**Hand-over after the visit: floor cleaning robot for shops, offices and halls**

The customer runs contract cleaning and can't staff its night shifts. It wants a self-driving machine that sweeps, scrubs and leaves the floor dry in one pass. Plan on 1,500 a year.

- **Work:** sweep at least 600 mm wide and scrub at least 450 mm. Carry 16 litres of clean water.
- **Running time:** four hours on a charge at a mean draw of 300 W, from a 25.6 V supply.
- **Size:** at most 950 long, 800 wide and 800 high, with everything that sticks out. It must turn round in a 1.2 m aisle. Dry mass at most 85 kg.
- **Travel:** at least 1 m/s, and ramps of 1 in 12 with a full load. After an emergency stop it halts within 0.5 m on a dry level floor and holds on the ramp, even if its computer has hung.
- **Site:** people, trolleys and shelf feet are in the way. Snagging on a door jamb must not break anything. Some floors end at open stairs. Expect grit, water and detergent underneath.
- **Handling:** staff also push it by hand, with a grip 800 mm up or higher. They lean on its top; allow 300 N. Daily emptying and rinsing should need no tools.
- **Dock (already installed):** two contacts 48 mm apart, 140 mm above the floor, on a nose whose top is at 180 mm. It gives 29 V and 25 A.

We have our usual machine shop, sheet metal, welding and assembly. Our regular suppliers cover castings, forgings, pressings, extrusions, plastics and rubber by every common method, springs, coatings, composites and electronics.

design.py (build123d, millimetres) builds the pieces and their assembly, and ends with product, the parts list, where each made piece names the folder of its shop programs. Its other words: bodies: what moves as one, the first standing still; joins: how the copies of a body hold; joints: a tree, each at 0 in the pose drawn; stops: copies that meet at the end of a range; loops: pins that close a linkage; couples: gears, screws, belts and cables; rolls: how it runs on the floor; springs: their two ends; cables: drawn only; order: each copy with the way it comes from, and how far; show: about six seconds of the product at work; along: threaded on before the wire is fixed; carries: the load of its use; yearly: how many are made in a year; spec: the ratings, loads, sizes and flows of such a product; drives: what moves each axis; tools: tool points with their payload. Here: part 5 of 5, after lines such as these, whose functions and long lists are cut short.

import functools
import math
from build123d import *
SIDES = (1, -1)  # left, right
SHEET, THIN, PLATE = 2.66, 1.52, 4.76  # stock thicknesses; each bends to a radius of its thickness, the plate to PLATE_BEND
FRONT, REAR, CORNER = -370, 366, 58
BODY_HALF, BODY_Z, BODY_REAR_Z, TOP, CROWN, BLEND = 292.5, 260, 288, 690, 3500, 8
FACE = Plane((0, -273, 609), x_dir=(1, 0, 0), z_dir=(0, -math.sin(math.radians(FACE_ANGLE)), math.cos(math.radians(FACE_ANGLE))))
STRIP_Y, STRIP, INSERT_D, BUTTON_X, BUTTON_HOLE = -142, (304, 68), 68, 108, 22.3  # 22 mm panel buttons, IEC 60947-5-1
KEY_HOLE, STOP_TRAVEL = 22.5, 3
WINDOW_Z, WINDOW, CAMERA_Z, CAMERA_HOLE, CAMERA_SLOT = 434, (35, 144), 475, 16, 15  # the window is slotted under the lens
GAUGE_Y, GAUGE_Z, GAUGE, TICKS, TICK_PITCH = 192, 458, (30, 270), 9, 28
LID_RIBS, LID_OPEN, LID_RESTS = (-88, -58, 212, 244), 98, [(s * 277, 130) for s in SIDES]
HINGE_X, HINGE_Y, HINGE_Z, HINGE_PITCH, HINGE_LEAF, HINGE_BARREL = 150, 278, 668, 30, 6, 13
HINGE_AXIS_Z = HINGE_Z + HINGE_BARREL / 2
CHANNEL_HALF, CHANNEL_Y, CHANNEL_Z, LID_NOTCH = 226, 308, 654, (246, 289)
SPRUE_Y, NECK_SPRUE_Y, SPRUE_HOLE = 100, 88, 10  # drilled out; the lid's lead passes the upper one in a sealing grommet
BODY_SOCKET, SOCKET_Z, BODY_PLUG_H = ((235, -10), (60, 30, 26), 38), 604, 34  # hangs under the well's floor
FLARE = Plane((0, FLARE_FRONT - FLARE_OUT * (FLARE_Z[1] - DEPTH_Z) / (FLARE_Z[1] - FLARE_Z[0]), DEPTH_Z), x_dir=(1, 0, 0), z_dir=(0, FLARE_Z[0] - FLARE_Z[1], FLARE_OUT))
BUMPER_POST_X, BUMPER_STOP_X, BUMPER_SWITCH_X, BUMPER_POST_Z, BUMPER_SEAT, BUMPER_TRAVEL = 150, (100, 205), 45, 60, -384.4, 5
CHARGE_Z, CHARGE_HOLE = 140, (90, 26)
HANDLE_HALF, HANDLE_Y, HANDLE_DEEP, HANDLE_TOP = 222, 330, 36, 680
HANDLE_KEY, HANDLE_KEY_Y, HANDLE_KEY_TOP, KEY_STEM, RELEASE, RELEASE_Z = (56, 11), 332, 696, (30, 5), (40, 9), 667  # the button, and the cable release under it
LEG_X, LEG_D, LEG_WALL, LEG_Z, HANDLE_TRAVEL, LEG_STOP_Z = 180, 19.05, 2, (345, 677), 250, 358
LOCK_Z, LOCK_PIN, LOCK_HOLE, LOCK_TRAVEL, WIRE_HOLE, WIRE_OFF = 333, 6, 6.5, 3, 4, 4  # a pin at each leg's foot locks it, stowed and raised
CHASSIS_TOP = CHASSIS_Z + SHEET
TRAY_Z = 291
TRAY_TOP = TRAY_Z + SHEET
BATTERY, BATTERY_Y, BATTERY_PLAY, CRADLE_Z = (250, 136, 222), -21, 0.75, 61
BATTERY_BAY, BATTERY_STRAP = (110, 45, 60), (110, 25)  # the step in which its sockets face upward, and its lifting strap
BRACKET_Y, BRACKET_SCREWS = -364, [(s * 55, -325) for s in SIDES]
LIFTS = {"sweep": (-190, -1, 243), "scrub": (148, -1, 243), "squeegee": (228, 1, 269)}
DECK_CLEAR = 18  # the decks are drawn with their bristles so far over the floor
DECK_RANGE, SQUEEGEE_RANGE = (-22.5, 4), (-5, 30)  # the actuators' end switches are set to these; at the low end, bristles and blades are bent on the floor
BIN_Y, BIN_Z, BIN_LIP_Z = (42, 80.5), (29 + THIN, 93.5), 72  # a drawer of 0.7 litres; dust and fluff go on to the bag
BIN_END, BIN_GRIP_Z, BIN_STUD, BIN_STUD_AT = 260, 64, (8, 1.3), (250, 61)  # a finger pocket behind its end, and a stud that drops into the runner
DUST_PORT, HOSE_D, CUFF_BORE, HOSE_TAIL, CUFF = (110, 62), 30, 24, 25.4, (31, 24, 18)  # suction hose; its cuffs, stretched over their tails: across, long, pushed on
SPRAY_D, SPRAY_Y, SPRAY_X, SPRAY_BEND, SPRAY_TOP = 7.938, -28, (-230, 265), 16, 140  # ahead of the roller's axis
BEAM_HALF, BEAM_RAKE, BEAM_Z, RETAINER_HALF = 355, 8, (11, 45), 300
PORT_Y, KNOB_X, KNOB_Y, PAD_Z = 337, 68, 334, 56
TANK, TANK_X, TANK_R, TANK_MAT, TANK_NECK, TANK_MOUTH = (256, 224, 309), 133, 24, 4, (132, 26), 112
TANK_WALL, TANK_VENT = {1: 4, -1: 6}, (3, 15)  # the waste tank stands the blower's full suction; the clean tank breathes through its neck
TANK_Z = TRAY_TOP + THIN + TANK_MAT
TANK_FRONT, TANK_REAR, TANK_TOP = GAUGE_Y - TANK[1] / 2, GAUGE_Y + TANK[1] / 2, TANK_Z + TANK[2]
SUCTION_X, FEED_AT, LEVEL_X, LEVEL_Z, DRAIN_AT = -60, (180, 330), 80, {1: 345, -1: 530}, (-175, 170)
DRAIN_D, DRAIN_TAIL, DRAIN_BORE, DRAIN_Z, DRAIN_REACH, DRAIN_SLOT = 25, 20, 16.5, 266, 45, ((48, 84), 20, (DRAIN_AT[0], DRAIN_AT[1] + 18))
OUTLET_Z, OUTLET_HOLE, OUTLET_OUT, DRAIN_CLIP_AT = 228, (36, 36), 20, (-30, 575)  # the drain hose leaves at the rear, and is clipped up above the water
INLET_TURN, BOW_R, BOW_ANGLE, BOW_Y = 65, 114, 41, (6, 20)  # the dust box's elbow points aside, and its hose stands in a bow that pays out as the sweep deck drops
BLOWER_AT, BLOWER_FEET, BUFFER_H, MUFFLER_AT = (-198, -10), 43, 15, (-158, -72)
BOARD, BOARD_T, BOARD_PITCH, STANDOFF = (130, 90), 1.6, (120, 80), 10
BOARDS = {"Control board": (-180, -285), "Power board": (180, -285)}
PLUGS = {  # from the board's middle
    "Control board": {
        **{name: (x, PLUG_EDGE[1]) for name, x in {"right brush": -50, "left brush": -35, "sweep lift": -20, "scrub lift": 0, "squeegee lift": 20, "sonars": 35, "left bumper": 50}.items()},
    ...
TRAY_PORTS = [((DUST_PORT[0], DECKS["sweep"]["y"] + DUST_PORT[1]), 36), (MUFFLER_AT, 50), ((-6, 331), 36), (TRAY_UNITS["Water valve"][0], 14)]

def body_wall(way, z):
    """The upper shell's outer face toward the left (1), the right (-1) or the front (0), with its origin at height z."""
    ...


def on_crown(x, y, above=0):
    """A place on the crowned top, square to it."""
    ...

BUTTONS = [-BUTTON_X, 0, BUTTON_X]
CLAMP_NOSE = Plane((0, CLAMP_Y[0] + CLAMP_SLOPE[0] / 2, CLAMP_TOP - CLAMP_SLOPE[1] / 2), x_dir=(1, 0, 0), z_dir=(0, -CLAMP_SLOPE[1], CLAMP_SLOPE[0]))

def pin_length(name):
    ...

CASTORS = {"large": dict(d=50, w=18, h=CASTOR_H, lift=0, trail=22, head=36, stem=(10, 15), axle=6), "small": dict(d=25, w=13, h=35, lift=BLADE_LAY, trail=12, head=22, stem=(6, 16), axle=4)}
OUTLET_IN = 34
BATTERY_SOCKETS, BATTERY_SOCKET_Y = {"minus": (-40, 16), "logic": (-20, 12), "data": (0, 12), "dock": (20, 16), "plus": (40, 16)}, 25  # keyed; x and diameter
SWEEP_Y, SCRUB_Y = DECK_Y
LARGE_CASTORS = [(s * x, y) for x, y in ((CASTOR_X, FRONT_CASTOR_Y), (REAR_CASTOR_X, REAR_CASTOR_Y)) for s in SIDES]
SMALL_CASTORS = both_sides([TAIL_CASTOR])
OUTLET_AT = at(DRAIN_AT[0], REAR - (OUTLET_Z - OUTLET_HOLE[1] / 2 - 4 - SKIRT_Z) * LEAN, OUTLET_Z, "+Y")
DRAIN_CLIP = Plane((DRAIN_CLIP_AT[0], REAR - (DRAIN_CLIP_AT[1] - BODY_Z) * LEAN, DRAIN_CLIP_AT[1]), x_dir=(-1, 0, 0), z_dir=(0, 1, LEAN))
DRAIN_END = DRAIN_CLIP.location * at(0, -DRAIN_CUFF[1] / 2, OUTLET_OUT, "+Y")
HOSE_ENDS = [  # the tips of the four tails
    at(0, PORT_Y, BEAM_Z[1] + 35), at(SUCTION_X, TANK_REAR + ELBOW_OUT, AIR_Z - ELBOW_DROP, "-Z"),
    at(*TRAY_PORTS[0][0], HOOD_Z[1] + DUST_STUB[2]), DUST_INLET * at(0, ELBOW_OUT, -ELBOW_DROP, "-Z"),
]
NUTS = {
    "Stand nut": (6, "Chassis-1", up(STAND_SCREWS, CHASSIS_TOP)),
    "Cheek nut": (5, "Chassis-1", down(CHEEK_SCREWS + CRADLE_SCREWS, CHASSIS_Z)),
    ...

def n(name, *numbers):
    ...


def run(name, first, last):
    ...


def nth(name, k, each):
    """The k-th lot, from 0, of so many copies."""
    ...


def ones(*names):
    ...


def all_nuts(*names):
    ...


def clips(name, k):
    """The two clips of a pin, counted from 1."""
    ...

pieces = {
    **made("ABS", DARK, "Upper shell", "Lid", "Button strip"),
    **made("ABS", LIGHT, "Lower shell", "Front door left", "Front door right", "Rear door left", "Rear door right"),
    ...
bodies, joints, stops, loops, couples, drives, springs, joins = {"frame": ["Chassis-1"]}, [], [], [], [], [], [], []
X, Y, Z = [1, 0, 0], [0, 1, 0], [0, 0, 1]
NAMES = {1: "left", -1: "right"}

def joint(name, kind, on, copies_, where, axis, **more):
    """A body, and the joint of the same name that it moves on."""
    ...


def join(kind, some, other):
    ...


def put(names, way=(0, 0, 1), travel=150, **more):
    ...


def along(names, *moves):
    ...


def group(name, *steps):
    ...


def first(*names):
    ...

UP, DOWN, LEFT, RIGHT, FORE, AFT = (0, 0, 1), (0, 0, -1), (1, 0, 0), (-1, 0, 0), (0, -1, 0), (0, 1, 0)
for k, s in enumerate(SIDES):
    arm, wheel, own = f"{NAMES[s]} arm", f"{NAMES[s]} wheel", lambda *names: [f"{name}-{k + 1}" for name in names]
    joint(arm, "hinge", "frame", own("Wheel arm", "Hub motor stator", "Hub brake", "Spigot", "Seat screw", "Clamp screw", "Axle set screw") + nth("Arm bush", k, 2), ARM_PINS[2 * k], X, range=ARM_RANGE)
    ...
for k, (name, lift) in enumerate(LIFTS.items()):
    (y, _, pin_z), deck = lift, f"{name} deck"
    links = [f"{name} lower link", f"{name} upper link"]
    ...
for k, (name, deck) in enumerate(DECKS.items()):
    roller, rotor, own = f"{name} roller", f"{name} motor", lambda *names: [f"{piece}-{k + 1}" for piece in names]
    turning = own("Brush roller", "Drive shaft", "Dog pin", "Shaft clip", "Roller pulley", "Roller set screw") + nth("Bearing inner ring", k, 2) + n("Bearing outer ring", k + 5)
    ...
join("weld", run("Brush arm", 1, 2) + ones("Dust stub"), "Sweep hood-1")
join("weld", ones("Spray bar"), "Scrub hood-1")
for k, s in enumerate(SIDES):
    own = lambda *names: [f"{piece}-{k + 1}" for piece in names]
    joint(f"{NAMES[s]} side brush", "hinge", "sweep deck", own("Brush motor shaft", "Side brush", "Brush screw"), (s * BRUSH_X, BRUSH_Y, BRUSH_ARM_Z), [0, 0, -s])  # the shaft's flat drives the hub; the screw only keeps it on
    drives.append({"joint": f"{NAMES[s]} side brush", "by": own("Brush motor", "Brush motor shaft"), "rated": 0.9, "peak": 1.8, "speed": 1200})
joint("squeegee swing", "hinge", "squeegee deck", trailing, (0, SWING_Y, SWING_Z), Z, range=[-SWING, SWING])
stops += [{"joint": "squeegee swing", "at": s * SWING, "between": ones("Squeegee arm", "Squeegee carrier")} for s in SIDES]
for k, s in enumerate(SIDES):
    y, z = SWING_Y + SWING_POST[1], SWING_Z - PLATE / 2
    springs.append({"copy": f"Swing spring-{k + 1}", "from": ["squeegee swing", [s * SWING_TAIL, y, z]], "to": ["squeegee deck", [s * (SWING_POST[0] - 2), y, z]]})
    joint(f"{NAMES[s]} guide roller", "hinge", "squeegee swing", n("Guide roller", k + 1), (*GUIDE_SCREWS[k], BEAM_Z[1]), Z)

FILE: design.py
join("press", run("Spring stud", 1, 2), "Squeegee carrier-1")  # self-clinching: their flush heads, sunk into the sheet, are not drawn
join("press", run("Insert", 1, 2), "Blade retainer-1")  # these and the next are knurled, and melted in
join("press", run("Insert", 3, 4), "Squeegee beam-1")

# Castors
rolling = [[f"{NAMES[s]} wheel", f"Hub motor tyre-{k + 1}"] for k, s in enumerate(SIDES)]
for name, size, places, on in (("Castor", "large", LARGE_CASTORS, "frame"), ("Tail castor", "small", SMALL_CASTORS, "squeegee swing")):
    for k, (x, y) in enumerate(places, 1):
        c, swivel, wheel = CASTORS[size], f"{name.lower()} {k} swivel", f"{name.lower()} {k} wheel"
        joint(swivel, "hinge", on, n(f"{name} fork", k), (x, y, c["h"] + c["lift"]), Z)
        joint(wheel, "hinge", swivel, n(f"{name} wheel", k), (x, y + c["trail"], c["d"] / 2 + c["lift"]), X)
        if on == "frame":
            rolling.append([wheel, f"{name} wheel-{k}"])

# Stop button, bumper, lid and handle
STOP_AT = Plane(on_crown(-BUTTON_X, STRIP_Y))
joint("stop button", "slide", "frame", ones("Stop button head"), STOP_AT.origin, list(-STOP_AT.z_dir), range=[0, STOP_TRAVEL], holds_by=ones("Stop button body", "Stop button head"))
joint("bumper", "slide", "frame", ones("Bumper") + run("Bumper washer", 1, 2) + run("Bumper screw", 1, 2), (0, BRACKET_Y, BUMPER_POST_Z), Y, range=[0, BUMPER_TRAVEL])
springs += [{"copy": f"Bumper spring-{k + 1}", "from": ["bumper", [s * BUMPER_POST_X, BUMPER_SEAT, BUMPER_POST_Z]], "to": ["frame", [s * BUMPER_POST_X, BRACKET_Y, BUMPER_POST_Z]]} for k, s in enumerate(SIDES)]
joint("lid", "hinge", "frame", ones("Lid", "Light ring", "Ring lamp") + run("Hinge moving leaf", 1, 2) + run("Lid screw", 1, 4), (0, HINGE_Y, HINGE_AXIS_Z), [-1, 0, 0], range=[0, LID_OPEN], holds_by=ones("Hinge fixed leaf", "Hinge moving leaf"))
raised = ones("Handle bar", "Handle clamp", "Name plate", "Handle release") + run("Handle leg", 1, 2) + run("Handle stop", 1, 2) + run("Lock body", 1, 2)
joint("handle", "slide", "frame", raised, (0, HANDLE_Y, CHANNEL_Z), Z, range=[0, HANDLE_TRAVEL], after={"handle button": LOCK_TRAVEL}, holds_by="hand")  # on its way; at both ends the pins lock it
joint("handle button", "slide", "handle", ones("Handle button"), (0, HANDLE_Y, HANDLE_TOP), [0, 0, -1], range=[0, LOCK_TRAVEL], holds_by=ones("Handle release", "Handle button"))
for k, s in enumerate(SIDES, 1):
    joint(f"{NAMES[s]} lock", "slide", "handle", n("Lock pin", k), (s * LEG_X, HANDLE_Y, LOCK_Z), [0, -1, 0], range=[0, LOCK_TRAVEL])
    couples.append({"follows": f"{NAMES[s]} lock", "drive": "handle button", "ratio": 1, "cable": True})
stops += [
    {"joint": "bumper", "at": 0, "between": ones("Bumper washer", "Bumper bracket")}, {"joint": "bumper", "at": BUMPER_TRAVEL, "between": ones("Bumper", "Bumper bracket")},
    {"joint": "lid", "at": 0, "between": ones("Lid", "Lid rest")}, {"joint": "lid", "at": LID_OPEN, "between": ones("Lid", "Hinge fixed leaf")},
    {"joint": "handle", "at": 0, "between": ones("Handle bar", "Upper shell")}, {"joint": "handle", "at": HANDLE_TRAVEL, "between": ones("Handle stop", "Handle guide")},
]

join("glue", ones("Display", "Display frame", "Dome lidar body", "Card reader", "Camera window", "Camera", "Hose clip") + run("Gauge lens", 1, 2) + run("Handle guide", 1, 2) + run("Lid rest", 1, 2), "Upper shell-1")
join("glue", ones("Depth window", "Depth rim") + run("Vent foam", 1, 2), "Lower shell-1")
join("snap", run("Sonar", 1, 6) + ones("Charge block", "Drain outlet"), "Lower shell-1")
join("glue", ones("Ring lamp"), "Lid-1")
join("glue", ones("Light ring"), "Ring lamp-1")
join("glue", run("Handle leg", 1, 2) + ones("Handle clamp", "Handle release"), "Handle bar-1")
join("press", run("Cable grommet", 1, 10) + ones("Dust grommet"), "Chassis-1")
joins += [[f"Handle stop-{k}", f"Handle leg-{k}", "press"] for k in (1, 2)]
joins += [[nut, sheet, "press"] for name, (_, sheet, _) in NUTS.items() if sheet.endswith("-1") for nut in all_nuts(name)]
join("press", run("Standoff", 1, 8) + run("Hose grommet", 1, 2) + n("Cable grommet", 11) + ones("Edge trim"), "Tray-1")
join("glue", ones("Slot light"), "Tray-1")
SEALED = {  # by vessel: each seal, and the fitting in it
    "Clean tank-1": {"Sight seal-1": "Sight tube-1", "Sight seal-2": "Sight tube-1", "Port seal-1": "Level switch-1", "Port seal-3": "Strainer-1"},
    "Waste tank-1": {"Sight seal-3": "Sight tube-2", "Sight seal-4": "Sight tube-2", "Port seal-2": "Level switch-2", "Air seal-1": "Float cage-1", "Air seal-2": "Hose elbow-1"},
    "Dust box-1": {"Air seal-3": "Hose elbow-2", "Air seal-4": "Filter stub-1"}, "Dust filter-1": {"Air seal-5": "Filter stub-1"},
}
joins += [[ring_, other, "press"] for vessel, seals in SEALED.items() for ring_, fitting in seals.items() for other in (vessel, fitting)]
join("press", ones("Muffler", "Air valve"), "Blower-1")
join("press", run("Air sleeve", 1, 2), "Air valve-1")
joins += [[f"Hose clamp-{k + 1}", f"Air sleeve-{k // 2 + 1}", "clamp"] for k in range(4)] + [["Hose clamp-5", "Muffler-1", "clamp"]]
join("glue", run("Battery pad", 1, 2), "Battery hatch-1")
joins += [
    ["Name plate-1", "Handle clamp-1", "glue"], ["Tray lip-1", "Sweep hood-1", "glue"], ["Splash flap-1", "Scrub hood-1", "glue"],
    ["Side skirt-1", "Debris tray-1", "glue"], ["Side skirt-2", "Sweep cover-1", "glue"], ["Side skirt-3", "Scrub cover-1", "glue"],
    ["Spray plug-1", "Spray bar-1", "press"], ["Dust bag-1", "Hose elbow-2", "press"], ["Cover gasket-1", "Dust cover-1", "glue"], ["Cover gasket-1", "Dust box-1", "press"],
    ["Air sleeve-1", "Float cage-1", "press"], ["Air sleeve-2", "Filter stub-1", "press"], ["Tank mat-1", "Tank pan-1", "glue"], ["Debris tray-1", "Sweep hood-1", "rests"],
    ["Neck seal-1", "Clean tank-1", "press"], ["Neck seal-2", "Waste tank-1", "press"],
    ["Cap gasket-1", "Tank cap-1", "glue"], ["Cap gasket-2", "Tank cap-2", "glue"], ["Cap gasket-1", "Clean tank-1", "press"], ["Cap gasket-2", "Waste tank-1", "press"],
    ["Clean tank-1", "Tank mat-1", "rests"], ["Waste tank-1", "Tank mat-1", "rests"], ["Panel gasket-1", "Well panel-1", "glue"], ["Lead grommet-1", "Upper shell-1", "press"],
    ["Hose cuff-1", "Squeegee beam-1", "press"], ["Hose cuff-2", "Hose elbow-1", "press"], ["Hose cuff-3", "Dust stub-1", "press"], ["Hose cuff-4", "Hose elbow-2", "press"],
    ["Drain spigot-1", "Waste tank-1", "weld"],  # spin-welded
    ["Drain cuff-1", "Hose clip-1", "clamp"], ["Drain plug-1", "Drain cuff-1", "press"], ["Body plug-1", "Body socket-1", "press"],
]


def pin_steps(name, k, way=LEFT):
    return [put(n(name, k), way, pin_length(name) + 5), put(clips(name, k), UP, 14)]


def wheel_steps(k, s):
    own = lambda *names: [f"{name}-{k + 1}" for name in names]
    return [
        group(f"arm {k + 1}", first(*own("Wheel arm")), put(n("Arm bush", 2 * k + 1), LEFT, 15), put(n("Arm bush", 2 * k + 2), RIGHT, 15), put(own("Spigot"), UP, 30), put(own("Seat screw"), UP, 30),
              put(own("Wheel spring"), UP, 40), put(own("Hub motor stator", "Hub brake", "Hub motor rotor", "Hub motor tyre"), (s, 0, 0), 60), put(own("Clamp screw", "Axle set screw"), DOWN, 40)),
        put([f"@arm {k + 1}"] + own("Stop sleeve"), DOWN), *pin_steps("Arm pin", 2 * k + 1, (-s, 0, 0)), *pin_steps("Arm pin", 2 * k + 2, (-s, 0, 0)),
    ]


def deck_steps(k, title, welded, fitted):
    own = lambda *names: [f"{name}-{k + 1}" for name in names]
    bearing = lambda j: n("Bearing inner ring", j) + n("Bearing outer ring", j)
    return group(
        f"{title} deck", first(f"{title} hood-1"),
        group(f"{title} right end", first(f"{title} drive plate-1"), put(nth("Housing nut", k, 3), RIGHT, 5), put(nth("Guard nut", k, 2), LEFT, 5)), put([f"@{title} right end"], RIGHT, 40),
        group(f"{title} left end", first(f"{title} end plate-1"), put(nth("Cover nut", k, 2), RIGHT, 5)), put([f"@{title} left end"], LEFT, 40), put(own("Deck bracket"), UP, 40), *welded,
        group(f"{title} spindle", first(*own("Bearing housing")), put(bearing(2 * k + 1), RIGHT, 25), put(bearing(2 * k + 2), RIGHT, 25), put(own("Drive shaft"), LEFT, 45), put(own("Shaft clip"), DOWN, 14), put(own("Dog pin"), AFT, 30)),
        along([f"@{title} spindle"], (32, 0, 0), (0, -8, 0), (0, 0, -100)), put(nth("Housing screw", k, 3), LEFT, 12),
        along(own("Roller motor", "Roller motor shaft"), (30, 0, 0), (0, 0, 80)), put(nth("Motor screw", k, 4), RIGHT, 20),
        put(own("Motor pulley", "Roller pulley"), RIGHT, 30), put(own("Motor set screw", "Roller set screw"), AFT, 20),
        {"put": own("Belt"), "in_place": "wound"},  # it is slipped over the flanges with the motor low in its slots, and then tightened
        put(own("Belt guard"), RIGHT, 40), put(nth("Guard screw", k, 2), RIGHT, 20),
        put(own("Brush roller"), LEFT, 540), *fitted,
        group(f"{title} idler", first(f"{title} cover-1"), put(own("Idler stub"), RIGHT, 20), put(own("Stub screw"), LEFT, 20), put(bearing(k + 5), RIGHT, 20)),
        put([f"@{title} idler"], LEFT, 40), put(nth("Thumb screw", k, 2), LEFT, 20),
    )


def lift_steps(k, carried):
    steps = []
    for j in (2 * k + 2, 2 * k + 1):
        bushes = nth("Link bush", j - 1, 4)
        steps += [group(f"link {j}", first(f"Lift link-{j}"), put([bushes[1], bushes[2]], LEFT, 10), put([bushes[0], bushes[3]], RIGHT, 10)), put([f"@link {j}"], DOWN), *pin_steps("Hanger axle", j)]
    steps += [put([f"@{carried}"], DOWN, 200), put(n("Actuator case", k + 1) + n("Actuator rod", k + 1), UP, 180), *pin_steps("Actuator pin", k + 1)]
    return steps + pin_steps("Link axle", 2 * k + 2) + pin_steps("Link axle", 2 * k + 1)


def castor(name, k):
    return put([f"{name} {part}-{k}" for part in ("head", "fork", "wheel")], DOWN, 30)


def cap_steps(k):
    return [group(f"cap {k}", first(f"Tank cap-{k}"), put(n("Cap gasket", k), DOWN, 30)), put([f"@cap {k}"], UP, 40)]


FACE_OUT, FLARE_WAY, CAMERA_WAY = tuple(FACE.z_dir), tuple(FLARE.z_dir), tuple(body_wall(0, 0).z_dir)
order = [
    first("Chassis-1"), put(all_nuts("Stand nut", "Hanger nut"), UP, 8), put(all_nuts("Cheek nut", "Chassis nut"), DOWN, 8), put(n("Door nut", 1, 3), RIGHT, 8), put(n("Door nut", 2, 4), LEFT, 8),
    put(run("Cable grommet", 1, 10) + ones("Dust grommet"), UP, 10), put(run("Post", 1, 10), UP, 30), put(run("Post screw", 1, 10), DOWN, 30),
    put(ones("Lidar base", "Lidar head"), UP, 30), put(run("Sensor screw", 1, 4), DOWN, 20),
    put(run("Deck cheek", 1, 4) + run("Squeegee cheek", 1, 2), UP, 30), put(run("Cheek screw", 1, 12), UP, 20),
    put(run("Wheel cheek", 1, 4), DOWN, 40), put(run("Wheel cheek screw", 1, 8), DOWN, 20), put(run("Spigot", 3, 4), DOWN, 40), put(run("Spigot screw", 1, 2), DOWN, 20),
    put(run("Link hanger", 1, 3), DOWN, 40), put(run("Hanger screw", 1, 6), DOWN, 20),
    *wheel_steps(0, 1), *wheel_steps(1, -1),

    deck_steps(0, "Sweep", [put(run("Brush arm", 1, 2), FORE, 30), put(ones("Dust stub"), UP, 30)], [
        put(ones("Tray lip"), LEFT, 540), put(n("Hose cuff", 3), UP, 25),
        group("tray", first("Debris tray-1"), put(ones("Side skirt"), LEFT, 20)), along(["@tray"], (0, 0, BIN_STUD[1] + 0.2), (545, 0, 0)),
        *[put(n("Brush motor", k) + n("Brush motor shaft", k), UP, 40) for k in (1, 2)], put(run("Gearbox screw", 1, 8), DOWN, 20)]),
    *lift_steps(0, "Sweep deck"), put(n("Side skirt", 2), LEFT, 20),
    deck_steps(1, "Scrub", [put(ones("Spray bar"), UP, 30), put(ones("Spray plug"), RIGHT, 12)], [put(ones("Splash flap"), AFT, 20)]),
    *lift_steps(1, "Scrub deck"), put(n("Side skirt", 3), LEFT, 20),
    group("beam", first("Squeegee beam-1"), put(run("Insert", 3, 4), UP, 20), put(ones("Front blade", "Rear blade"), DOWN, 50),
          group("retainer", first("Blade retainer-1"), put(run("Insert", 1, 2), UP, 20)), put(["@retainer"], DOWN, 50),
          put(run("Castor arm", 1, 2), UP, 20), put(run("Beam screw", 1, 4), UP, 30), put(ones("Hose cuff"), UP, 25),
          *[step for k in (1, 2) for step in (group(f"tail castor {k}", first(*[f"Tail castor {part}-{k}" for part in ("head", "fork", "wheel")]), put(n("Tail castor nut", k), UP, 20)), put([f"@tail castor {k}"], DOWN, 30))],
          put(run("Guide roller", 1, 2), UP, 20), put(run("Shoulder screw", 1, 2), UP, 30)),
    group("squeegee", first("Squeegee carrier-1"), put(run("Spring stud", 1, 2), UP, 20), put(ones("Swing washer"), DOWN, 30), put(ones("Squeegee arm"), DOWN, 30), put(ones("Swing pivot"), DOWN, 30), put(ones("Pivot screw"), UP, 20),
          put(run("Swing spring", 1, 2), DOWN, 20), put(run("Spring nut", 1, 2), DOWN, 20), put(["@beam"], DOWN, 60), put(run("Star knob", 1, 2), UP, 30)),
    *lift_steps(2, "squeegee"),
    group("tail", first("Rear stand-1"), castor("Castor", 3), castor("Castor", 4), put(run("Castor nut", 3, 4), UP, 15)), put(["@tail"], DOWN, 200), put(run("Stand screw", 5, 8), DOWN, 20),
    group("nose", first("Bumper bracket-1"), put(ones("Depth camera"), UP, 20), put(run("Sensor screw", 5, 6), DOWN, 20), put(run("Bumper switch", 1, 2), AFT, 20), put(run("Switch nut", 1, 2), FORE, 15),
          put(run("Cliff sensor", 1, 2), UP, 20), put(run("Switch nut", 3, 4), DOWN, 15),
          put(ones("Front stand"), AFT, 60), put(run("Bracket screw", 1, 2), UP, 20), castor("Castor", 1), castor("Castor", 2), put(run("Castor nut", 1, 2), UP, 15)),
    put(["@nose"], DOWN, 200), put(run("Stand screw", 1, 4), DOWN, 20),
    put(ones("Battery cradle"), UP, 200), put(run("Cradle screw", 1, 4), UP, 20), put(ones("Dock diode"), UP, 120), put(run("Unit screw", 1, 2), UP, 20),
    group("lower shell", first("Lower shell-1"), put(n("Vent foam", 1), RIGHT, 20), put(n("Vent foam", 2), LEFT, 20), put(ones("Depth window"), FLARE_WAY, 20), put(ones("Depth rim"), FLARE_WAY, 20)),
    put(["@lower shell"], UP, 300), put(run("Shell screw", 1, 2), DOWN, 20),
    put(run("Sonar", 1, 2), FORE, 30), put(run("Sonar", 3, 4), LEFT, 30), put(run("Sonar", 5, 6), RIGHT, 30), put(ones("Charge block") + run("Charge plate", 1, 2), AFT, 30),
    put(run("Bumper spring", 1, 2), FORE, 40), put(ones("Bumper"), FORE, 90), put(run("Bumper washer", 1, 2), AFT, 10), put(run("Bumper screw", 1, 2), AFT, 16),
    put(run("Side brush", 1, 2), DOWN, 30), put(run("Brush screw", 1, 2), DOWN, 20),
    along(ones("Front door left", "Rear door left"), (0, 0, -9), (60, 0, 0)), along(ones("Front door right", "Rear door right"), (0, 0, -9), (-60, 0, 0)),
    put(n("Door screw", 1, 3), LEFT, 20), put(n("Door screw", 2, 4), RIGHT, 20),
    group("upper deck", first("Tray-1"), put(run("Standoff", 1, 8) + all_nuts("Tray nut"), DOWN, 20), put(all_nuts("Speaker nut") + run("Hose grommet", 1, 2) + n("Cable grommet", 11) + ones("Edge trim"), UP, 10),
          put(ones("Slot light", "Speaker"), DOWN, 20), put(run("Unit screw", 21, 22), DOWN, 20), put(run("Pillar", 1, 4), UP, 20), put(run("Pillar screw", 1, 4), DOWN, 20),
          put(run("Guide foot", 1, 2), UP, 20), put(run("Foot screw", 1, 2), DOWN, 20), put(ones("Splash wall"), UP, 20), put(run("Wall screw", 1, 4), UP, 20),
          put(ones("Control board", "Power board"), UP, 20), put(run("Board screw", 1, 8), UP, 20),
          put(ones("Computer", "Wheel driver", "Fuse block", "Main fuse", "Contactor", "Pump", "Water valve") + run("Roller driver", 1, 2), UP, 40), put(run("Unit screw", 3, 20), UP, 20),
          group("blower", first("Blower-1"), put(run("Rubber buffer", 1, 3), DOWN, 20), group("muffler", first("Muffler-1"), put(n("Hose clamp", 5), UP, 15)), put(["@muffler"], DOWN, 40),
                put(ones("Air valve"), UP, 30), put(n("Air sleeve", 1), AFT, 30), put(run("Hose clamp", 1, 2), AFT, 35)),
          put(["@blower"], UP, 120), put(run("Buffer washer", 1, 3), DOWN, 10), put(run("Buffer screw", 1, 3), DOWN, 20)),
    put(["@upper deck"], UP, 120), group("pan", first("Tank pan-1"), put(ones("Tank mat"), UP, 30)), put(["@pan"], UP, 40), put(run("Post screw", 11, 15) + run("Post screw", 17, 20), UP, 350), along(n("Post screw", 16), (0, 0, 110), (0, 130, 0), (0, 0, 240)),
    group("clean tank", first("Clean tank-1"), put(run("Sight seal", 1, 2), LEFT, 10), put(n("Port seal", 1, 3), FORE, 10),
          put(ones("Sight tube"), LEFT, 20), put(ones("Level switch", "Strainer"), FORE, 70)), put(["@clean tank"], UP, 350),
    group("waste tank", first("Waste tank-1"), put(ones("Drain spigot"), DOWN, 20), put(run("Sight seal", 3, 4), RIGHT, 10), put(n("Port seal", 2) + ones("Air seal"), FORE, 10), put(n("Air seal", 2), AFT, 10),
          put(n("Sight tube", 2), RIGHT, 20), put(n("Level switch", 2), FORE, 70), put(ones("Hose elbow"), AFT, 30), put(n("Hose cuff", 2), DOWN, 25)),
    put(["@waste tank"], UP, 400), along(ones("Float cage", "Float ball"), (0, 30, 0), (-TANK_X - BLOWER_AT[0], 55, 0), (0, 0, 170)),
    put(ones("Drain outlet"), AFT, 50), put(run("Neck seal", 1, 2), UP, 40),
    group("handle", first("Handle bar-1"), put(run("Handle leg", 1, 2), DOWN, 30), put(ones("Handle release", "Handle button"), UP, 30), put(ones("Handle clamp"), UP, 30), put(ones("Name plate"), tuple(CLAMP_NOSE.z_dir), 10)),
    group("upper shell", first("Upper shell-1"), put(ones("Display", "Dome lidar body", "Dome lidar dome", "Card reader"), FACE_OUT, 50), put(ones("Display frame"), FACE_OUT, 20),
          put(ones("Camera window"), CAMERA_WAY, 20), put(ones("Camera"), AFT, 20), put(n("Gauge lens", 1), RIGHT, 20), put(n("Gauge lens", 2), LEFT, 20),
          put(ones("Button strip"), UP, 20), put(ones("Key insert"), UP, 20),
          *[step for k, (x, names) in enumerate(zip(BUTTONS, (("Stop button body", "Stop button head"), ("Key switch",), ("Start button",))), 1)
            for step in (put(ones(*names), (x / CROWN, 0, 1), 50), put(n("Panel nut", k), (-x / CROWN, 0, -1), 50))],
          put(ones("Body socket"), DOWN, 30), put(run("Socket screw", 1, 2), DOWN, 20), put(ones("Lead grommet") + run("Lid rest", 1, 2), UP, 20), put(ones("Hose clip"), tuple(DRAIN_CLIP.z_dir), 20), put(["@handle"], UP, 380),
          *[step for k in (1, 2) for step in (put(n("Lock body", k) + n("Lock pin", k), DOWN, 30), put(n("Handle guide", k), DOWN, 340, aside={f"Lock pin-{k}": [0, -LOCK_TRAVEL, 0]}))],
          put(run("Handle stop", 1, 2), FORE, 25)),
    put(["@upper shell"], UP, 450), put(run("Pillar sleeve", 1, 4), UP, 10), put(run("Pillar washer", 1, 4), UP, 10), put(run("Pillar screw", 5, 8), UP, 30), put(run("Guide screw", 1, 2), AFT, 30),
    group("drain end", first("Drain cuff-1"), put(ones("Drain plug"), tuple(DRAIN_CLIP.y_dir), 20)), put(["@drain end"], tuple(DRAIN_CLIP.y_dir), 50),
    # these go in through the well's opening, as they do in service
    along(ones("Body plug"), (0, 0, -15), (-70, 0, 0), (0, 0, 150)), along(ones("Battery"), (0, 0, 240), (0, 12, 0), (0, 0, 400)),
    group("hatch", first("Battery hatch-1"), put(all_nuts("Box nut") + run("Battery pad", 1, 2), DOWN, 15)),
    along(["@hatch"], (0, 0, 14), (12, 0, 0), (0, 0, 260), (0, 15, 0), (0, 0, 120)), put(run("Hatch screw", 1, 4), UP, 20), put(n("Air sleeve", 2), LEFT, 30), put(run("Hose clamp", 3, 4), LEFT, 35),
    group("dust box", first("Dust box-1"), put(n("Air seal", 3), FORE, 10), put(n("Air seal", 4), RIGHT, 10), along(ones("Filter stub"), (30, 0, 0), (0, 0, 230))),
    along(["@dust box"], (20, 0, 0), (0, 0, 400)), put(run("Box washer", 1, 2), UP, 360), put(run("Box screw", 1, 2), UP, 360),
    group("dust inlet", first("Hose elbow-2"), put(n("Hose cuff", 4), DOWN, 25)), along(["@dust inlet"], (0, -30, 0), (82, 0, 0), (0, 90, 0), (0, 0, 180)), along(ones("Dust bag"), (0, 10, 0), (0, 0, 330)),
    group("filter", first("Dust filter-1"), put(n("Air seal", 5), RIGHT, 10)), along(["@filter"], (14, 0, 0), (0, 0, 230)),
    group("well panel", first("Well panel-1"), put(ones("Panel gasket"), DOWN, 10)), put(["@well panel"], UP, 80), put(run("Panel screw", 1, 4), UP, 20), *cap_steps(1), *cap_steps(2),
    group("dust cover", first("Dust cover-1"), put(ones("Cover gasket"), DOWN, 30)), put(["@dust cover"], UP, 40),
    group("lid", first("Lid-1"), put(ones("Ring lamp"), UP, 20), put(ones("Light ring"), UP, 20), *[put(n("Hinge fixed leaf", k) + n("Hinge moving leaf", k), DOWN, 20) for k in (1, 2)], put(run("Lid screw", 1, 4), DOWN, 20)),
    put(["@lid"], UP, 100), put(run("Hinge screw", 1, 4), UP, 30),
]

RED_LEAD, BLACK_LEAD, GREY_LEAD, ORANGE_LEAD, WATER_HOSE = "red rubber", "black rubber", "grey rubber", "orange rubber", "#8fb8d8 plastic"


def plug(board, name):
    (x, y), (u, v) = BOARDS[f"{board} board"], PLUGS[f"{board} board"][name]
    return x + u, y + v, TRAY_Z + STANDOFF + BOARD_T


def lead(d, finish, *corners, to="frame", carried=1):
    """A cable along square corners, each bent to three diameters; its end and its last corners are carried by a body."""
    spots = [Vector(corner) for corner in corners]
    ways = [(b - a).normalized() for a, b in zip(spots, spots[1:])]
    through = [("frame", spots[0], ways[0])]
    for k, (p, a, b) in enumerate(zip(spots[1:], ways, ways[1:]), 2):
        body = to if len(spots) - k <= carried else "frame"
        through += [(body, p - a * 3 * d, a), (body, p + b * 3 * d, b)]
    through.append((to, spots[-1], ways[-1]))
    apart = [this for this, then in zip(through, through[1:]) if (then[1] - this[1]).length > 2 or this is through[0]]
    return {"d": d, "finish": finish, "through": [[body, [round(c, 2) for c in p], list(way)] for body, p, way in apart + through[-1:]]}


def hose(d, *points, finish="#3a3a3a rubber"):
    """Through points of (body, place, direction)."""
    return {"d": d, "finish": finish, "through": [[body, [round(c, 2) for c in p], list(way)] for body, p, way in points]}


def cuff(k):
    return (HOSE_ENDS[k] * Location((0, 0, CUFF[1] - CUFF[2]))).position


def bow():
    """The dust hose over the tray: where its curve turns back, and where it stands out furthest."""
    (x, y), _ = TRAY_PORTS[0]
    sin, cos = math.sin(math.radians(BOW_ANGLE)), math.cos(math.radians(BOW_ANGLE))
    ways = [Vector(sin, 0.15, cos), Vector(0, 0.15, 1)]
    return [("frame", (x + k * BOW_R * (1 - cos), y + back, TRAY_TOP + k * BOW_R * sin), way.normalized()) for k, back, way in zip((1, 2), BOW_Y, ways)]


def pack(name):
    return BATTERY_SOCKETS[name][0], BATTERY_SOCKET_Y, CRADLE_Z + SHEET + BATTERY[2] - BATTERY_BAY[2] + 8


def trunk(k):
    """Where the k-th lead from the tray enters the body's plug."""
    (x, y), (_, _, h), _ = BODY_SOCKET
    return x + 10 * (k // 5) - 5, y + 10 * (k % 5) - 20, SOCKET_Z - h - BODY_PLUG_H


def branch(k):
    """Where it leaves the socket in the shell."""
    (x, y), (_, d, _), _ = BODY_SOCKET
    return x + d * (k // 5) - d / 2, y + 10 * (k % 5) - 20, SOCKET_Z - 14


# Rails:
#   battery, 25.6 V, 60 A: the pack, through the main fuse to the contactor; its fused 10 A socket feeds the power board.
#   dock, 29 V, 25 A: from the contacts through an ideal diode with its cut-out to the pack, so that the contacts are dead off the dock.
#   drives, 25.6 V, 60 A: from the contactor to the fuse block: wheel driver 30 A, roller drivers 10 A each, blower 15 A, control board 7.5 A.
#   12 V, 2 x 3 A: two converters on the power board, behind the key switch: one for the computer, one for the display and both lidars.
#   5 V: the computer's USB ports, 2 A, for cameras and card reader; a converter on the control board, 2 A, for the sonars; 3.3 V there for its processor.
# The start button pulls in a relay on the power board, which holds itself and the contactor; both contacts of the stop button lie in that circuit and cut all drives.
# Wheel and roller motors have their drivers, on CAN, with phases and Hall or encoder wires in one cable each; a wheel's cable also carries the two wires of its brake.
# The wheel driver's brake outputs hold the brakes open, 0.35 A each, while it drives and while the robot is pushed by hand. The stop button, the key or a battery cut-out
#   take that supply away, and the springs brake: 2 x 8 N m stop 92 kg from 1.2 m/s in 0.34 m, and hold it on 8 degrees, which asks for 2 x 5.2. The lifts lock themselves.
# The control board has five H-bridges, limited to 2.7 A, for side brushes and lifts, five switches for pump, valves and lights, the blower's speed signal, 5 V and an input
#   for each lift's Hall sensor, and inputs for sonars, bumper switches, cliff sensors and level switches.
# Lidars, cameras, display, reader, speaker and the pack's gauge (charge, current and temperature, on RS485) go to the computer, which slows the robot before the bumper meets anything.
# All ten leads to the upper shell and the lid pass one plug, which a hand reaches through the well's opening.
cables = [
    # Supply
    lead(7, RED_LEAD, pack("plus"), (40, 25, 275), (40, 70, 275), (140, 70, 275), (140, -95, 275), (20, -95, 275), (20, -140, 275), (20, -140, 350), (65, -140, 350), (65, -210, 350), (65, -210, 317.7)),  # battery to main fuse
    lead(7, RED_LEAD, (30, -210, 317.7), (30, -210, 365), (30, -165, 365), (30, -165, 343.7)),  # main fuse to contactor
    lead(7, RED_LEAD, (55, -160, 343.7), (55, -160, 365), (-45, -160, 365), (-45, -160, 323.7)),  # contactor to fuse block
    lead(7, BLACK_LEAD, pack("minus"), (-40, 25, 255), (-40, 70, 255), (-130, 70, 255), (-130, -125, 255), (-60, -125, 255), (-60, -125, 310), (-60, -150, 310)),  # battery minus to the negative bar
    lead(8, ORANGE_LEAD, (35, 350, 140), (35, 326, 140), (95, 326, 140), (95, 326, 208), (190, 326, 208), (190, 270, 208)),  # dock contacts to diode
    lead(8, ORANGE_LEAD, (190, 230, 205), (190, 175, 205), (190, 175, 275), (20, 175, 275), (20, 25, 275), pack("dock")),  # diode to battery
    lead(5, RED_LEAD, pack("logic"), (-20, 25, 265), (-20, 55, 265), (-130, 55, 265), (-130, -140, 265), (-30, -140, 265), (-30, -140, 345), (-30, -250, 345), (135, -250, 345), plug("Power", "supply")),  # battery to power board
    lead(4, BLACK_LEAD, plug("Power", "contactor"), (225, -250, 330), (225, -180, 330), (67, -180, 330)),  # contactor coil
    lead(8, RED_LEAD, (-65, -190, 323.7), (-65, -190, 360), (-115, -190, 360), (-115, -190, 310), (-140, -190, 310)),  # wheel driver
    lead(5, RED_LEAD, (-25, -190, 323.7), (-25, -190, 350), (60, -190, 350), (60, -245, 350), (120, -245, 350), (120, -215, 350), (120, -215, 310), (160, -215, 310)),  # sweep driver
    lead(5, RED_LEAD, (-25, -175, 323.7), (-25, -175, 340), (15, -175, 340), (15, -110, 340), (145, -110, 340), (145, -160, 340), (145, -160, 310), (160, -160, 310)),  # scrub driver
    lead(6, RED_LEAD, (-75, -165, 323.7), (-75, -165, 380), (-75, -105, 380), (-260, -105, 380), (-260, -10, 380), (-260, -10, 335), (-233, -10, 335)),  # blower
    lead(5, RED_LEAD, (-50, -190, 323.7), (-50, -190, 345), (-50, -295, 345), (-235, -295, 345), plug("Control", "supply")),  # control board
    lead(4, RED_LEAD, plug("Power", "computer"), (135, -320, 350), (90, -320, 350), (90, -320, 325), (75, -320, 325)),  # computer
    lead(4, RED_LEAD, plug("Power", "lidar"), (195, -320, 335), (195, -180, 335), (95, -180, 335), (95, -140, 335), (50, -140, 335), (50, -140, 200), (50, -300, 200), (35, -300, 200)),  # lidar
    # Motors
    lead(5, BLACK_LEAD, (-140, -140, 310), (-80, -140, 310), (-80, -140, 280), (-80, -110, 280), (-80, -110, 240), (-140, -110, 240), (-140, 75, 240), (-140, 75, 150), (-140, -75, 150), (-140, -75, 82.5), (-140, 8, 82.5), (-156.3, 8, 82.5), to="right arm"),  # right wheel and brake
    lead(5, BLACK_LEAD, (-140, -125, 310), (-70, -125, 310), (-70, -125, 260), (-70, -95, 260), (140, -95, 260), (140, 75, 260), (140, 75, 150), (140, -75, 150), (140, -75, 82.5), (140, 8, 82.5), (156.3, 8, 82.5), to="left arm"),  # left wheel and brake
    lead(6, BLACK_LEAD, (160, -195, 310), (75, -195, 310), (75, -130, 310), (-30, -130, 310), (-30, -130, 250), (-30, -200, 250), (-70, -200, 250), (-70, -200, 130), (-155, -200, 130), to="sweep deck"),  # sweep roller
    lead(6, BLACK_LEAD, (160, -125, 310), (141, -125, 310), (141, -175, 310), (141, -175, 355), (85, -175, 355), (85, -135, 355), (-35, -135, 355), (-35, -135, 275), (-185, -135, 275), (-185, 145, 275), (-110, 145, 275), (-110, 145, 130), (-155, 145, 130), to="scrub deck"),  # scrub roller
    lead(4, BLACK_LEAD, plug("Control", "right brush"), (-230, -250, 330), (-230, -120, 330), (-75, -120, 330), (-75, -120, 285), (-75, -145, 285), (-75, -145, 225), (-160, -145, 225), (-160, -145, 185), (-245, -145, 185), (-245, -335, 185), (-245, -335, 144.7), to="sweep deck"),  # right side brush
    lead(4, BLACK_LEAD, plug("Control", "left brush"), (-215, -250, 330), (-180, -250, 330), (-180, -140, 330), (-40, -140, 330), (-40, -140, 275), (-40, -195, 275), (65, -195, 275), (65, -195, 185), (245, -195, 185), (245, -335, 185), (245, -335, 144.7), to="sweep deck"),  # left side brush
    lead(4, BLACK_LEAD, plug("Control", "sweep lift"), (-200, -250, 330), (-200, -125, 330), (-35, -125, 330), (-35, -125, 240), (-35, -170, 240), (-18, -170, 240), to="sweep actuator"),  # sweep lift
    lead(4, BLACK_LEAD, plug("Control", "scrub lift"), (-180, -250, 335), (-85, -250, 335), (-85, -130, 335), (-85, -130, 275), (-85, -95, 275), (-130, -95, 275), (-130, 120, 275), (-35, 120, 275), (-35, 120, 235), (-35, 190, 235), (-18, 190, 235), to="scrub actuator"),  # scrub lift
    lead(4, BLACK_LEAD, plug("Control", "squeegee lift"), (-160, -250, 335), (-160, -120, 335), (-70, -120, 335), (-70, -120, 270), (-130, -120, 270), (-130, 125, 270), (-130, 125, 240), (-35, 125, 240), (-35, 125, 265), (-35, 270, 265), (-18, 270, 265), to="squeegee actuator"),  # squeegee lift
    # Pump, valves and lights
    lead(3, BLACK_LEAD, plug("Control", "pump"), (-150, -320, 390), (-150, -100, 390), (190, -100, 390), (190, -45, 390), (190, -45, 336.7)),  # pump
    lead(3, BLACK_LEAD, plug("Control", "water valve"), (-165, -320, 395), (-165, -100, 395), (250, -100, 395), (250, -70, 395), (250, -70, 325), (250, 0, 325)),  # water valve
    lead(3, BLACK_LEAD, plug("Control", "air valve"), (-180, -320, 335), (-180, -120, 335), (-200, -120, 335), (-200, -120, 515), (-200, -66, 515)),  # air valve
    lead(3, BLACK_LEAD, plug("Control", "blower"), (-135, -320, 415), (-155, -320, 415), (-155, 35, 415), (-155, 35, 335), (-200, 35, 335), (-200, 25, 335)),  # blower speed
    lead(3, BLACK_LEAD, plug("Control", "slot light"), (-210, -320, 330), (-210, -300, 330), (-270, -300, 330), (-270, -300, 286), (-282, -300, 286)),  # slot light
    # Data and sensors
    lead(3, GREY_LEAD, (-75, -305, 325), (-85, -305, 325), (-85, -305, 345), (-125, -305, 345), plug("Control", "computer")),  # serial link
    lead(3, GREY_LEAD, plug("Control", "CAN"), (-125, -290, 330), (-125, -205, 330), (-125, -205, 305), (-140, -205, 305)),  # CAN to the wheel driver
    lead(3, GREY_LEAD, (-260, -190, 310), (-270, -190, 310), (-270, -105, 310), (265, -105, 310), (265, -215, 310), (250, -215, 310)),  # CAN to the sweep driver
    lead(3, GREY_LEAD, (250, -185, 310), (260, -185, 310), (260, -155, 310), (250, -155, 310)),  # CAN to the scrub driver
    lead(3, GREY_LEAD, (0, -235, 325), (0, -140, 325), (0, -140, 280), (0, -95, 280), (-130, -95, 280), (-130, 55, 280), (0, 55, 280), (0, 25, 280), pack("data")),  # battery gauge
    lead(4, GREY_LEAD, (-10, -235, 310), (-10, -135, 310), (-10, -135, 225), (-50, -135, 225), (-50, -135, 200), (-50, -300, 200), (-35, -300, 200)),  # lidar
    lead(4, GREY_LEAD, (10, -235, 325), (10, -140, 325), (10, -140, 265), (40, -140, 265), (40, -200, 265), (65, -200, 265), (65, -200, 185), (65, -320, 185), (20, -320, 185), (20, -320, 100), (20, -336, 100)),  # depth camera
    lead(4, GREY_LEAD, (-75, -250, 325), (-130, -250, 325), (-130, -300, 325), (-260, -300, 325), (-260, -300, 275), (-215, -300, 275), (-215, -246, 275)),  # speaker
    lead(4, GREY_LEAD, plug("Control", "clean level"), (-125, -275, 330), (-100, -275, 330), (-100, -275, 420), (-150, -275, 420), (-150, 60, 420), (80, 60, 420), (80, 60, 345), (80, 74, 345)),  # clean water level, two cores
    lead(4, GREY_LEAD, plug("Control", "waste level"), (-125, -260, 330), (-100, -260, 330), (-100, -260, 425), (-150, -260, 425), (-150, 60, 425), (-80, 60, 425), (-80, 60, 530), (-80, 74, 530)),  # waste water level, two cores
    lead(3, GREY_LEAD, plug("Control", "left bumper"), (-130, -250, 330), (-130, -155, 330), (-130, -155, 300), (-130, -135, 300), (-70, -135, 300), (-70, -135, 280), (-70, -205, 280), (-70, -205, 175), (-70, -260, 175), (-70, -260, 60), (25, -260, 60), (25, -315, 60), (45, -315, 60), (45, -353.3, 60)),  # left bumper switch
    lead(3, GREY_LEAD, plug("Control", "right bumper"), (-235, -275, 330), (-235, -235, 330), (-235, -235, 310), (-85, -235, 310), (-85, -140, 310), (-65, -140, 310), (-65, -140, 275), (-65, -205, 275), (-65, -205, 175), (-65, -270, 175), (-65, -270, 60), (-25, -270, 60), (-25, -315, 60), (-45, -315, 60), (-45, -353.3, 60)),  # right bumper switch
    lead(3, GREY_LEAD, plug("Control", "cliff sensors"), (-195, -320, 340), (-195, -130, 340), (-70, -130, 340), (-70, -130, 255), (-70, -195, 255), (-70, -195, 185), (-130, -195, 185), (-130, -290, 185), (-130, -290, 95), (-130, -350, 95), (-130, -350, 85.4)),  # the cliff sensors, in a chain
    lead(3, GREY_LEAD, (-124, -350, 80), (-50, -350, 80), (-50, -350, 115), (130, -350, 115), (130, -350, 85.4)),
    lead(3, GREY_LEAD, plug("Control", "sonars"), (-145, -250, 330), (-145, -150, 330), (-40, -150, 330), (-40, -130, 330), (-40, -130, 250), (-105, -130, 250), (-105, -130, 185), (-265, -130, 185), (-265, -295, 185), (-265, -295, 120), (-277.8, -295, 120)),  # the sonars, in a chain
    lead(3, GREY_LEAD, (-277.8, -295, 105), (-160, -295, 105), (-160, -345, 105), (-160, -345, 130), (-160, -354.1, 130)),
    lead(3, GREY_LEAD, (-145, -354.1, 130), (-145, -345, 130), (-145, -345, 160), (145, -345, 160), (145, -345, 130), (145, -354.1, 130)),
    lead(3, GREY_LEAD, (160, -354.1, 130), (160, -295, 130), (160, -295, 105), (277.8, -295, 105)),
    lead(3, GREY_LEAD, (277.8, -295, 120), (268, -295, 120), (268, -295, 185), (268, 300, 185), (268, 300, 120), (277.8, 300, 120)),
    lead(3, GREY_LEAD, (277.8, 300, 110), (260, 300, 110), (260, 300, 185), (260, 210, 185), (-265, 210, 185), (-265, 300, 185), (-265, 300, 120), (-277.8, 300, 120)),
    # From the tray to the body's plug
    lead(4, RED_LEAD, plug("Power", "display"), (165, -320, 380), (165, -200, 380), (190, -200, 380), (190, -30, 380), (230, -30, 380), trunk(0)),  # display
    lead(4, RED_LEAD, plug("Power", "dome lidar"), (225, -320, 380), (265, -320, 380), (265, -20, 380), (230, -20, 380), trunk(1)),  # dome lidar
    lead(3, GREY_LEAD, (75, -280, 325), (210, -280, 325), (210, -280, 385), (210, -10, 385), (230, -10, 385), trunk(2)),  # camera
    lead(3, GREY_LEAD, (75, -295, 325), (210, -295, 325), (210, -295, 390), (210, 0, 390), (230, 0, 390), trunk(3)),  # card reader
    lead(3, BLACK_LEAD, plug("Control", "ring lamp"), (-225, -320, 400), (-165, -320, 400), (-165, -100, 400), (160, -100, 400), (160, 10, 400), (230, 10, 400), trunk(4)),  # ring lamp
    lead(4, GREY_LEAD, plug("Power", "start"), (210, -250, 385), (265, -250, 385), (265, -30, 385), (240, -30, 385), trunk(5)),  # start button
    lead(4, GREY_LEAD, plug("Power", "key"), (165, -250, 380), (210, -250, 380), (210, -65, 380), (240, -65, 380), (240, -20, 380), trunk(6)),  # key switch
    lead(4, GREY_LEAD, plug("Power", "stop"), (195, -250, 380), (195, -10, 380), (240, -10, 380), trunk(7)),  # stop button
    lead(4, GREY_LEAD, (75, -250, 325), (125, -250, 325), (125, -215, 325), (185, -215, 325), (185, -215, 385), (185, 0, 385), (240, 0, 385), trunk(8)),  # display data
    lead(4, GREY_LEAD, (75, -265, 325), (205, -265, 325), (205, -265, 390), (205, 10, 390), (240, 10, 390), trunk(9)),  # dome lidar data
    # From its socket, along the upper shell
    lead(4, RED_LEAD, branch(0), (205, -30, 590), (205, -30, 560), (205, -280, 560), (20, -280, 560), (20, -280, 584.4)),  # display
    lead(4, RED_LEAD, branch(1), (205, -20, 590), (205, -20, 555), (205, -305, 555), (205, -305, 520), (-215, -305, 520), (-215, -305, 536.1)),  # dome lidar
    lead(3, GREY_LEAD, branch(2), (200, -10, 590), (200, -10, 555), (200, -310, 555), (0, -310, 555), (0, -310, CAMERA_Z), (0, -342.4, CAMERA_Z)),  # camera
    lead(3, GREY_LEAD, branch(3), (210, 0, 590), (210, 0, 555), (210, -300, 555), (210, -300, 535), (210, -320, 535), (210, -320, 546.9)),  # card reader
    lead(3, BLACK_LEAD, branch(4), (205, 10, 590), (205, 10, 608), (205, 82, 608), (0, 82, 608), (0, SPRUE_Y, 608), (0, SPRUE_Y, 640), (0, 264, 640), (0, 264, 666), (0, 179.5, 666), (0, 179.5, 684), to="lid", carried=2),  # ring lamp
    lead(4, GREY_LEAD, branch(5), (275, -30, 590), (275, -140, 590), (105, -140, 590), (105, -140, 648.3)),  # start button
    lead(4, GREY_LEAD, branch(6), (270, -20, 590), (270, -20, 565), (270, -100, 565), (270, -100, 615), (0, -100, 615), (0, -140, 615), (0, -140, 651)),  # key switch
    lead(4, GREY_LEAD, branch(7), (265, -10, 590), (265, -10, 565), (265, -105, 565), (265, -105, 635), (-105, -105, 635), (-105, -140, 635), (-105, -140, 648.3)),  # stop button
    lead(4, GREY_LEAD, branch(8), (275, 0, 590), (275, 0, 550), (275, -280, 550), (-20, -280, 550), (-20, -280, 584.4)),  # display data
    lead(4, GREY_LEAD, branch(9), (275, 10, 590), (275, 10, 515), (275, -305, 515), (-230, -305, 515), (-230, -305, 536.1)),  # dome lidar data
    # Clean water
    lead(8, WATER_HOSE, (195, 15, 341.7), (195, 15, 370), (250, 15, 370), (250, 15, 337.7)),  # pump to valve
    hose(8, ("frame", (250, 15, 277.7), DOWN), ("frame", (250, 45, 235), AFT), ("frame", (255, SCRUB_Y + SPRAY_Y - 30, 228), AFT), ("frame", (255, SCRUB_Y + SPRAY_Y, CHASSIS_TOP), DOWN),
         ("scrub deck", (SPRAY_X[1], SCRUB_Y + SPRAY_Y, SPRAY_TOP), DOWN), finish=WATER_HOSE),  # valve to spray bar
    lead(8, WATER_HOSE, (FEED_AT[0], TANK_FRONT - 12, FEED_AT[1]), (FEED_AT[0], 25, FEED_AT[1])),  # strainer to pump
    hose(8, ("frame", (FEED_AT[0], TANK_FRONT + 43.5, FEED_AT[1]), AFT), ("frame", (FEED_AT[0], GAUGE_Y, TANK_Z + TANK_WALL[1] + 4), AFT), finish=WATER_HOSE),  # dip tube, on the tank's floor
    # Air: squeegee to waste tank, and sweep hood to dust bag
    hose(HOSE_D, ("squeegee swing", cuff(0), Z), ("frame", (0, PORT_Y - 3, CHARGE_Z), Z), ("frame", (0, PORT_Y - 1, CHASSIS_TOP), Z), ("frame", (*TRAY_PORTS[2][0], TRAY_TOP), Z), ("frame", cuff(1), Z)),
    hose(HOSE_D, ("sweep deck", cuff(2), Z), ("frame", (*TRAY_PORTS[0][0], TRAY_TOP), Z), *bow(), ("frame", cuff(3), -Plane(HOSE_ENDS[3]).z_dir)),
    # Dirty water: to the outlet at the rear, and on to the cuff, which is unclipped and lowered into a bucket or a gully
    hose(DRAIN_D, ("frame", (DRAIN_AT[0], DRAIN_AT[1] + DRAIN_REACH, DRAIN_Z), Y), ("frame", (OUTLET_AT * Location((0, 0, -OUTLET_IN))).position, Y)),
    hose(DRAIN_D, ("frame", (OUTLET_AT * Location((DRAIN_REACH, 0, OUTLET_OUT))).position, X), ("frame", (DRAIN_CLIP_AT[0], REAR + 17, OUTLET_Z + 100), Z), ("frame", DRAIN_END.position, DRAIN_CLIP.y_dir)),
    # The handle's release wires
    *[hose(1.5, ("handle button", (s * KEY_STEM[0] / 2, HANDLE_Y, RELEASE_Z + 4), (s, 0, 0)), ("handle", (s * (LEG_X - 30), HANDLE_Y, RELEASE_Z), (s, 0, 0)), ("handle", (s * (LEG_X - 10), HANDLE_Y, RELEASE_Z), (s, 0, 0)),
           ("handle", (s * LEG_X + WIRE_OFF, HANDLE_Y, RELEASE_Z - 12), DOWN), ("handle", (s * LEG_X + WIRE_OFF, HANDLE_Y, LEG_Z[0]), DOWN),
           (f"{NAMES[s]} lock", (s * LEG_X + LOCK_PIN / 2, HANDLE_Y, LOCK_Z), DOWN), finish="steel") for s in SIDES],
]

HANGING = {f"{name} actuator.slide": 0 for name in LIFTS}  # the pins lie at the foot of their slots

product = {
    "name": "Commercial floor cleaning robot",
    "yearly": 1500,
    "pieces": pieces, "bodies": bodies, "joins": joins, "joints": joints, "stops": stops, "loops": loops, "couples": couples, "springs": springs, "drives": drives,
    "rolls": {"along": [0, -1, 0], "wheels": rolling},
    "cables": cables, "order": order,
    "show": [
        {"move": {**HANGING, "sweep lift": -DECK_CLEAR, "scrub lift": -DECK_CLEAR}, "seconds": 0.8},
        {"move": {"roll": 600, "left side brush": 1080, "right side brush": 1080, "sweep roller": 1440, "scrub roller": 1440}, "seconds": 2, "steady": True},
        {"move": {"squeegee swing": 12}, "seconds": 0.4},
        {"move": {"squeegee swing": 0}, "seconds": 0.4},
        {"move": {**HANGING, "sweep lift": 0, "scrub lift": 0, "squeegee lift": SQUEEGEE_RANGE[1]}, "seconds": 0.8},
        {"move": {"lid": 85}, "seconds": 0.8},
        {"move": {**HANGING, "lid": 0, "squeegee lift": 0}, "seconds": 0.7},
        {"move": {"handle button": LOCK_TRAVEL}, "seconds": 0.2},
        {"move": {"handle": HANDLE_TRAVEL}, "seconds": 0.6},
        {"move": {"handle button": 0}, "seconds": 0.2},
    ],
    "tools": [{"on": "Clean tank-1", "at": [TANK_X, GAUGE_Y, TANK_Z + TANK[2] / 2], "payload_kg": 16}, {"on": "Debris tray-1", "at": [0, SWEEP_Y + sum(BIN_Y) / 2, BIN_LIP_Z], "payload_kg": 1}],
    "carries": [{"on": ["Clean tank-1"], "newtons": 160}, {"on": ["Waste tank-1"], "newtons": 160}],
    "spec": {
        "grams": 70000,
        "volts": 25.6, "watts": 300, "run_hours": 4,  # the mean while it scrubs: blower at part speed 130, scrub roller 60, wheels and brakes 50, computer and sensors 42, pump and lights 18
        "flows": [
            {"of": "air", "in": [0, PORT_Y, BEAM_Z[1]], "out": [*MUFFLER_AT, TRAY_Z - 40], "bore": 18},
            {"of": "water", "in": [*DRAIN_AT, TANK_Z], "out": list((DRAIN_END * Location((0, 0, 20))).position), "bore": 16},
        ],
    },
}
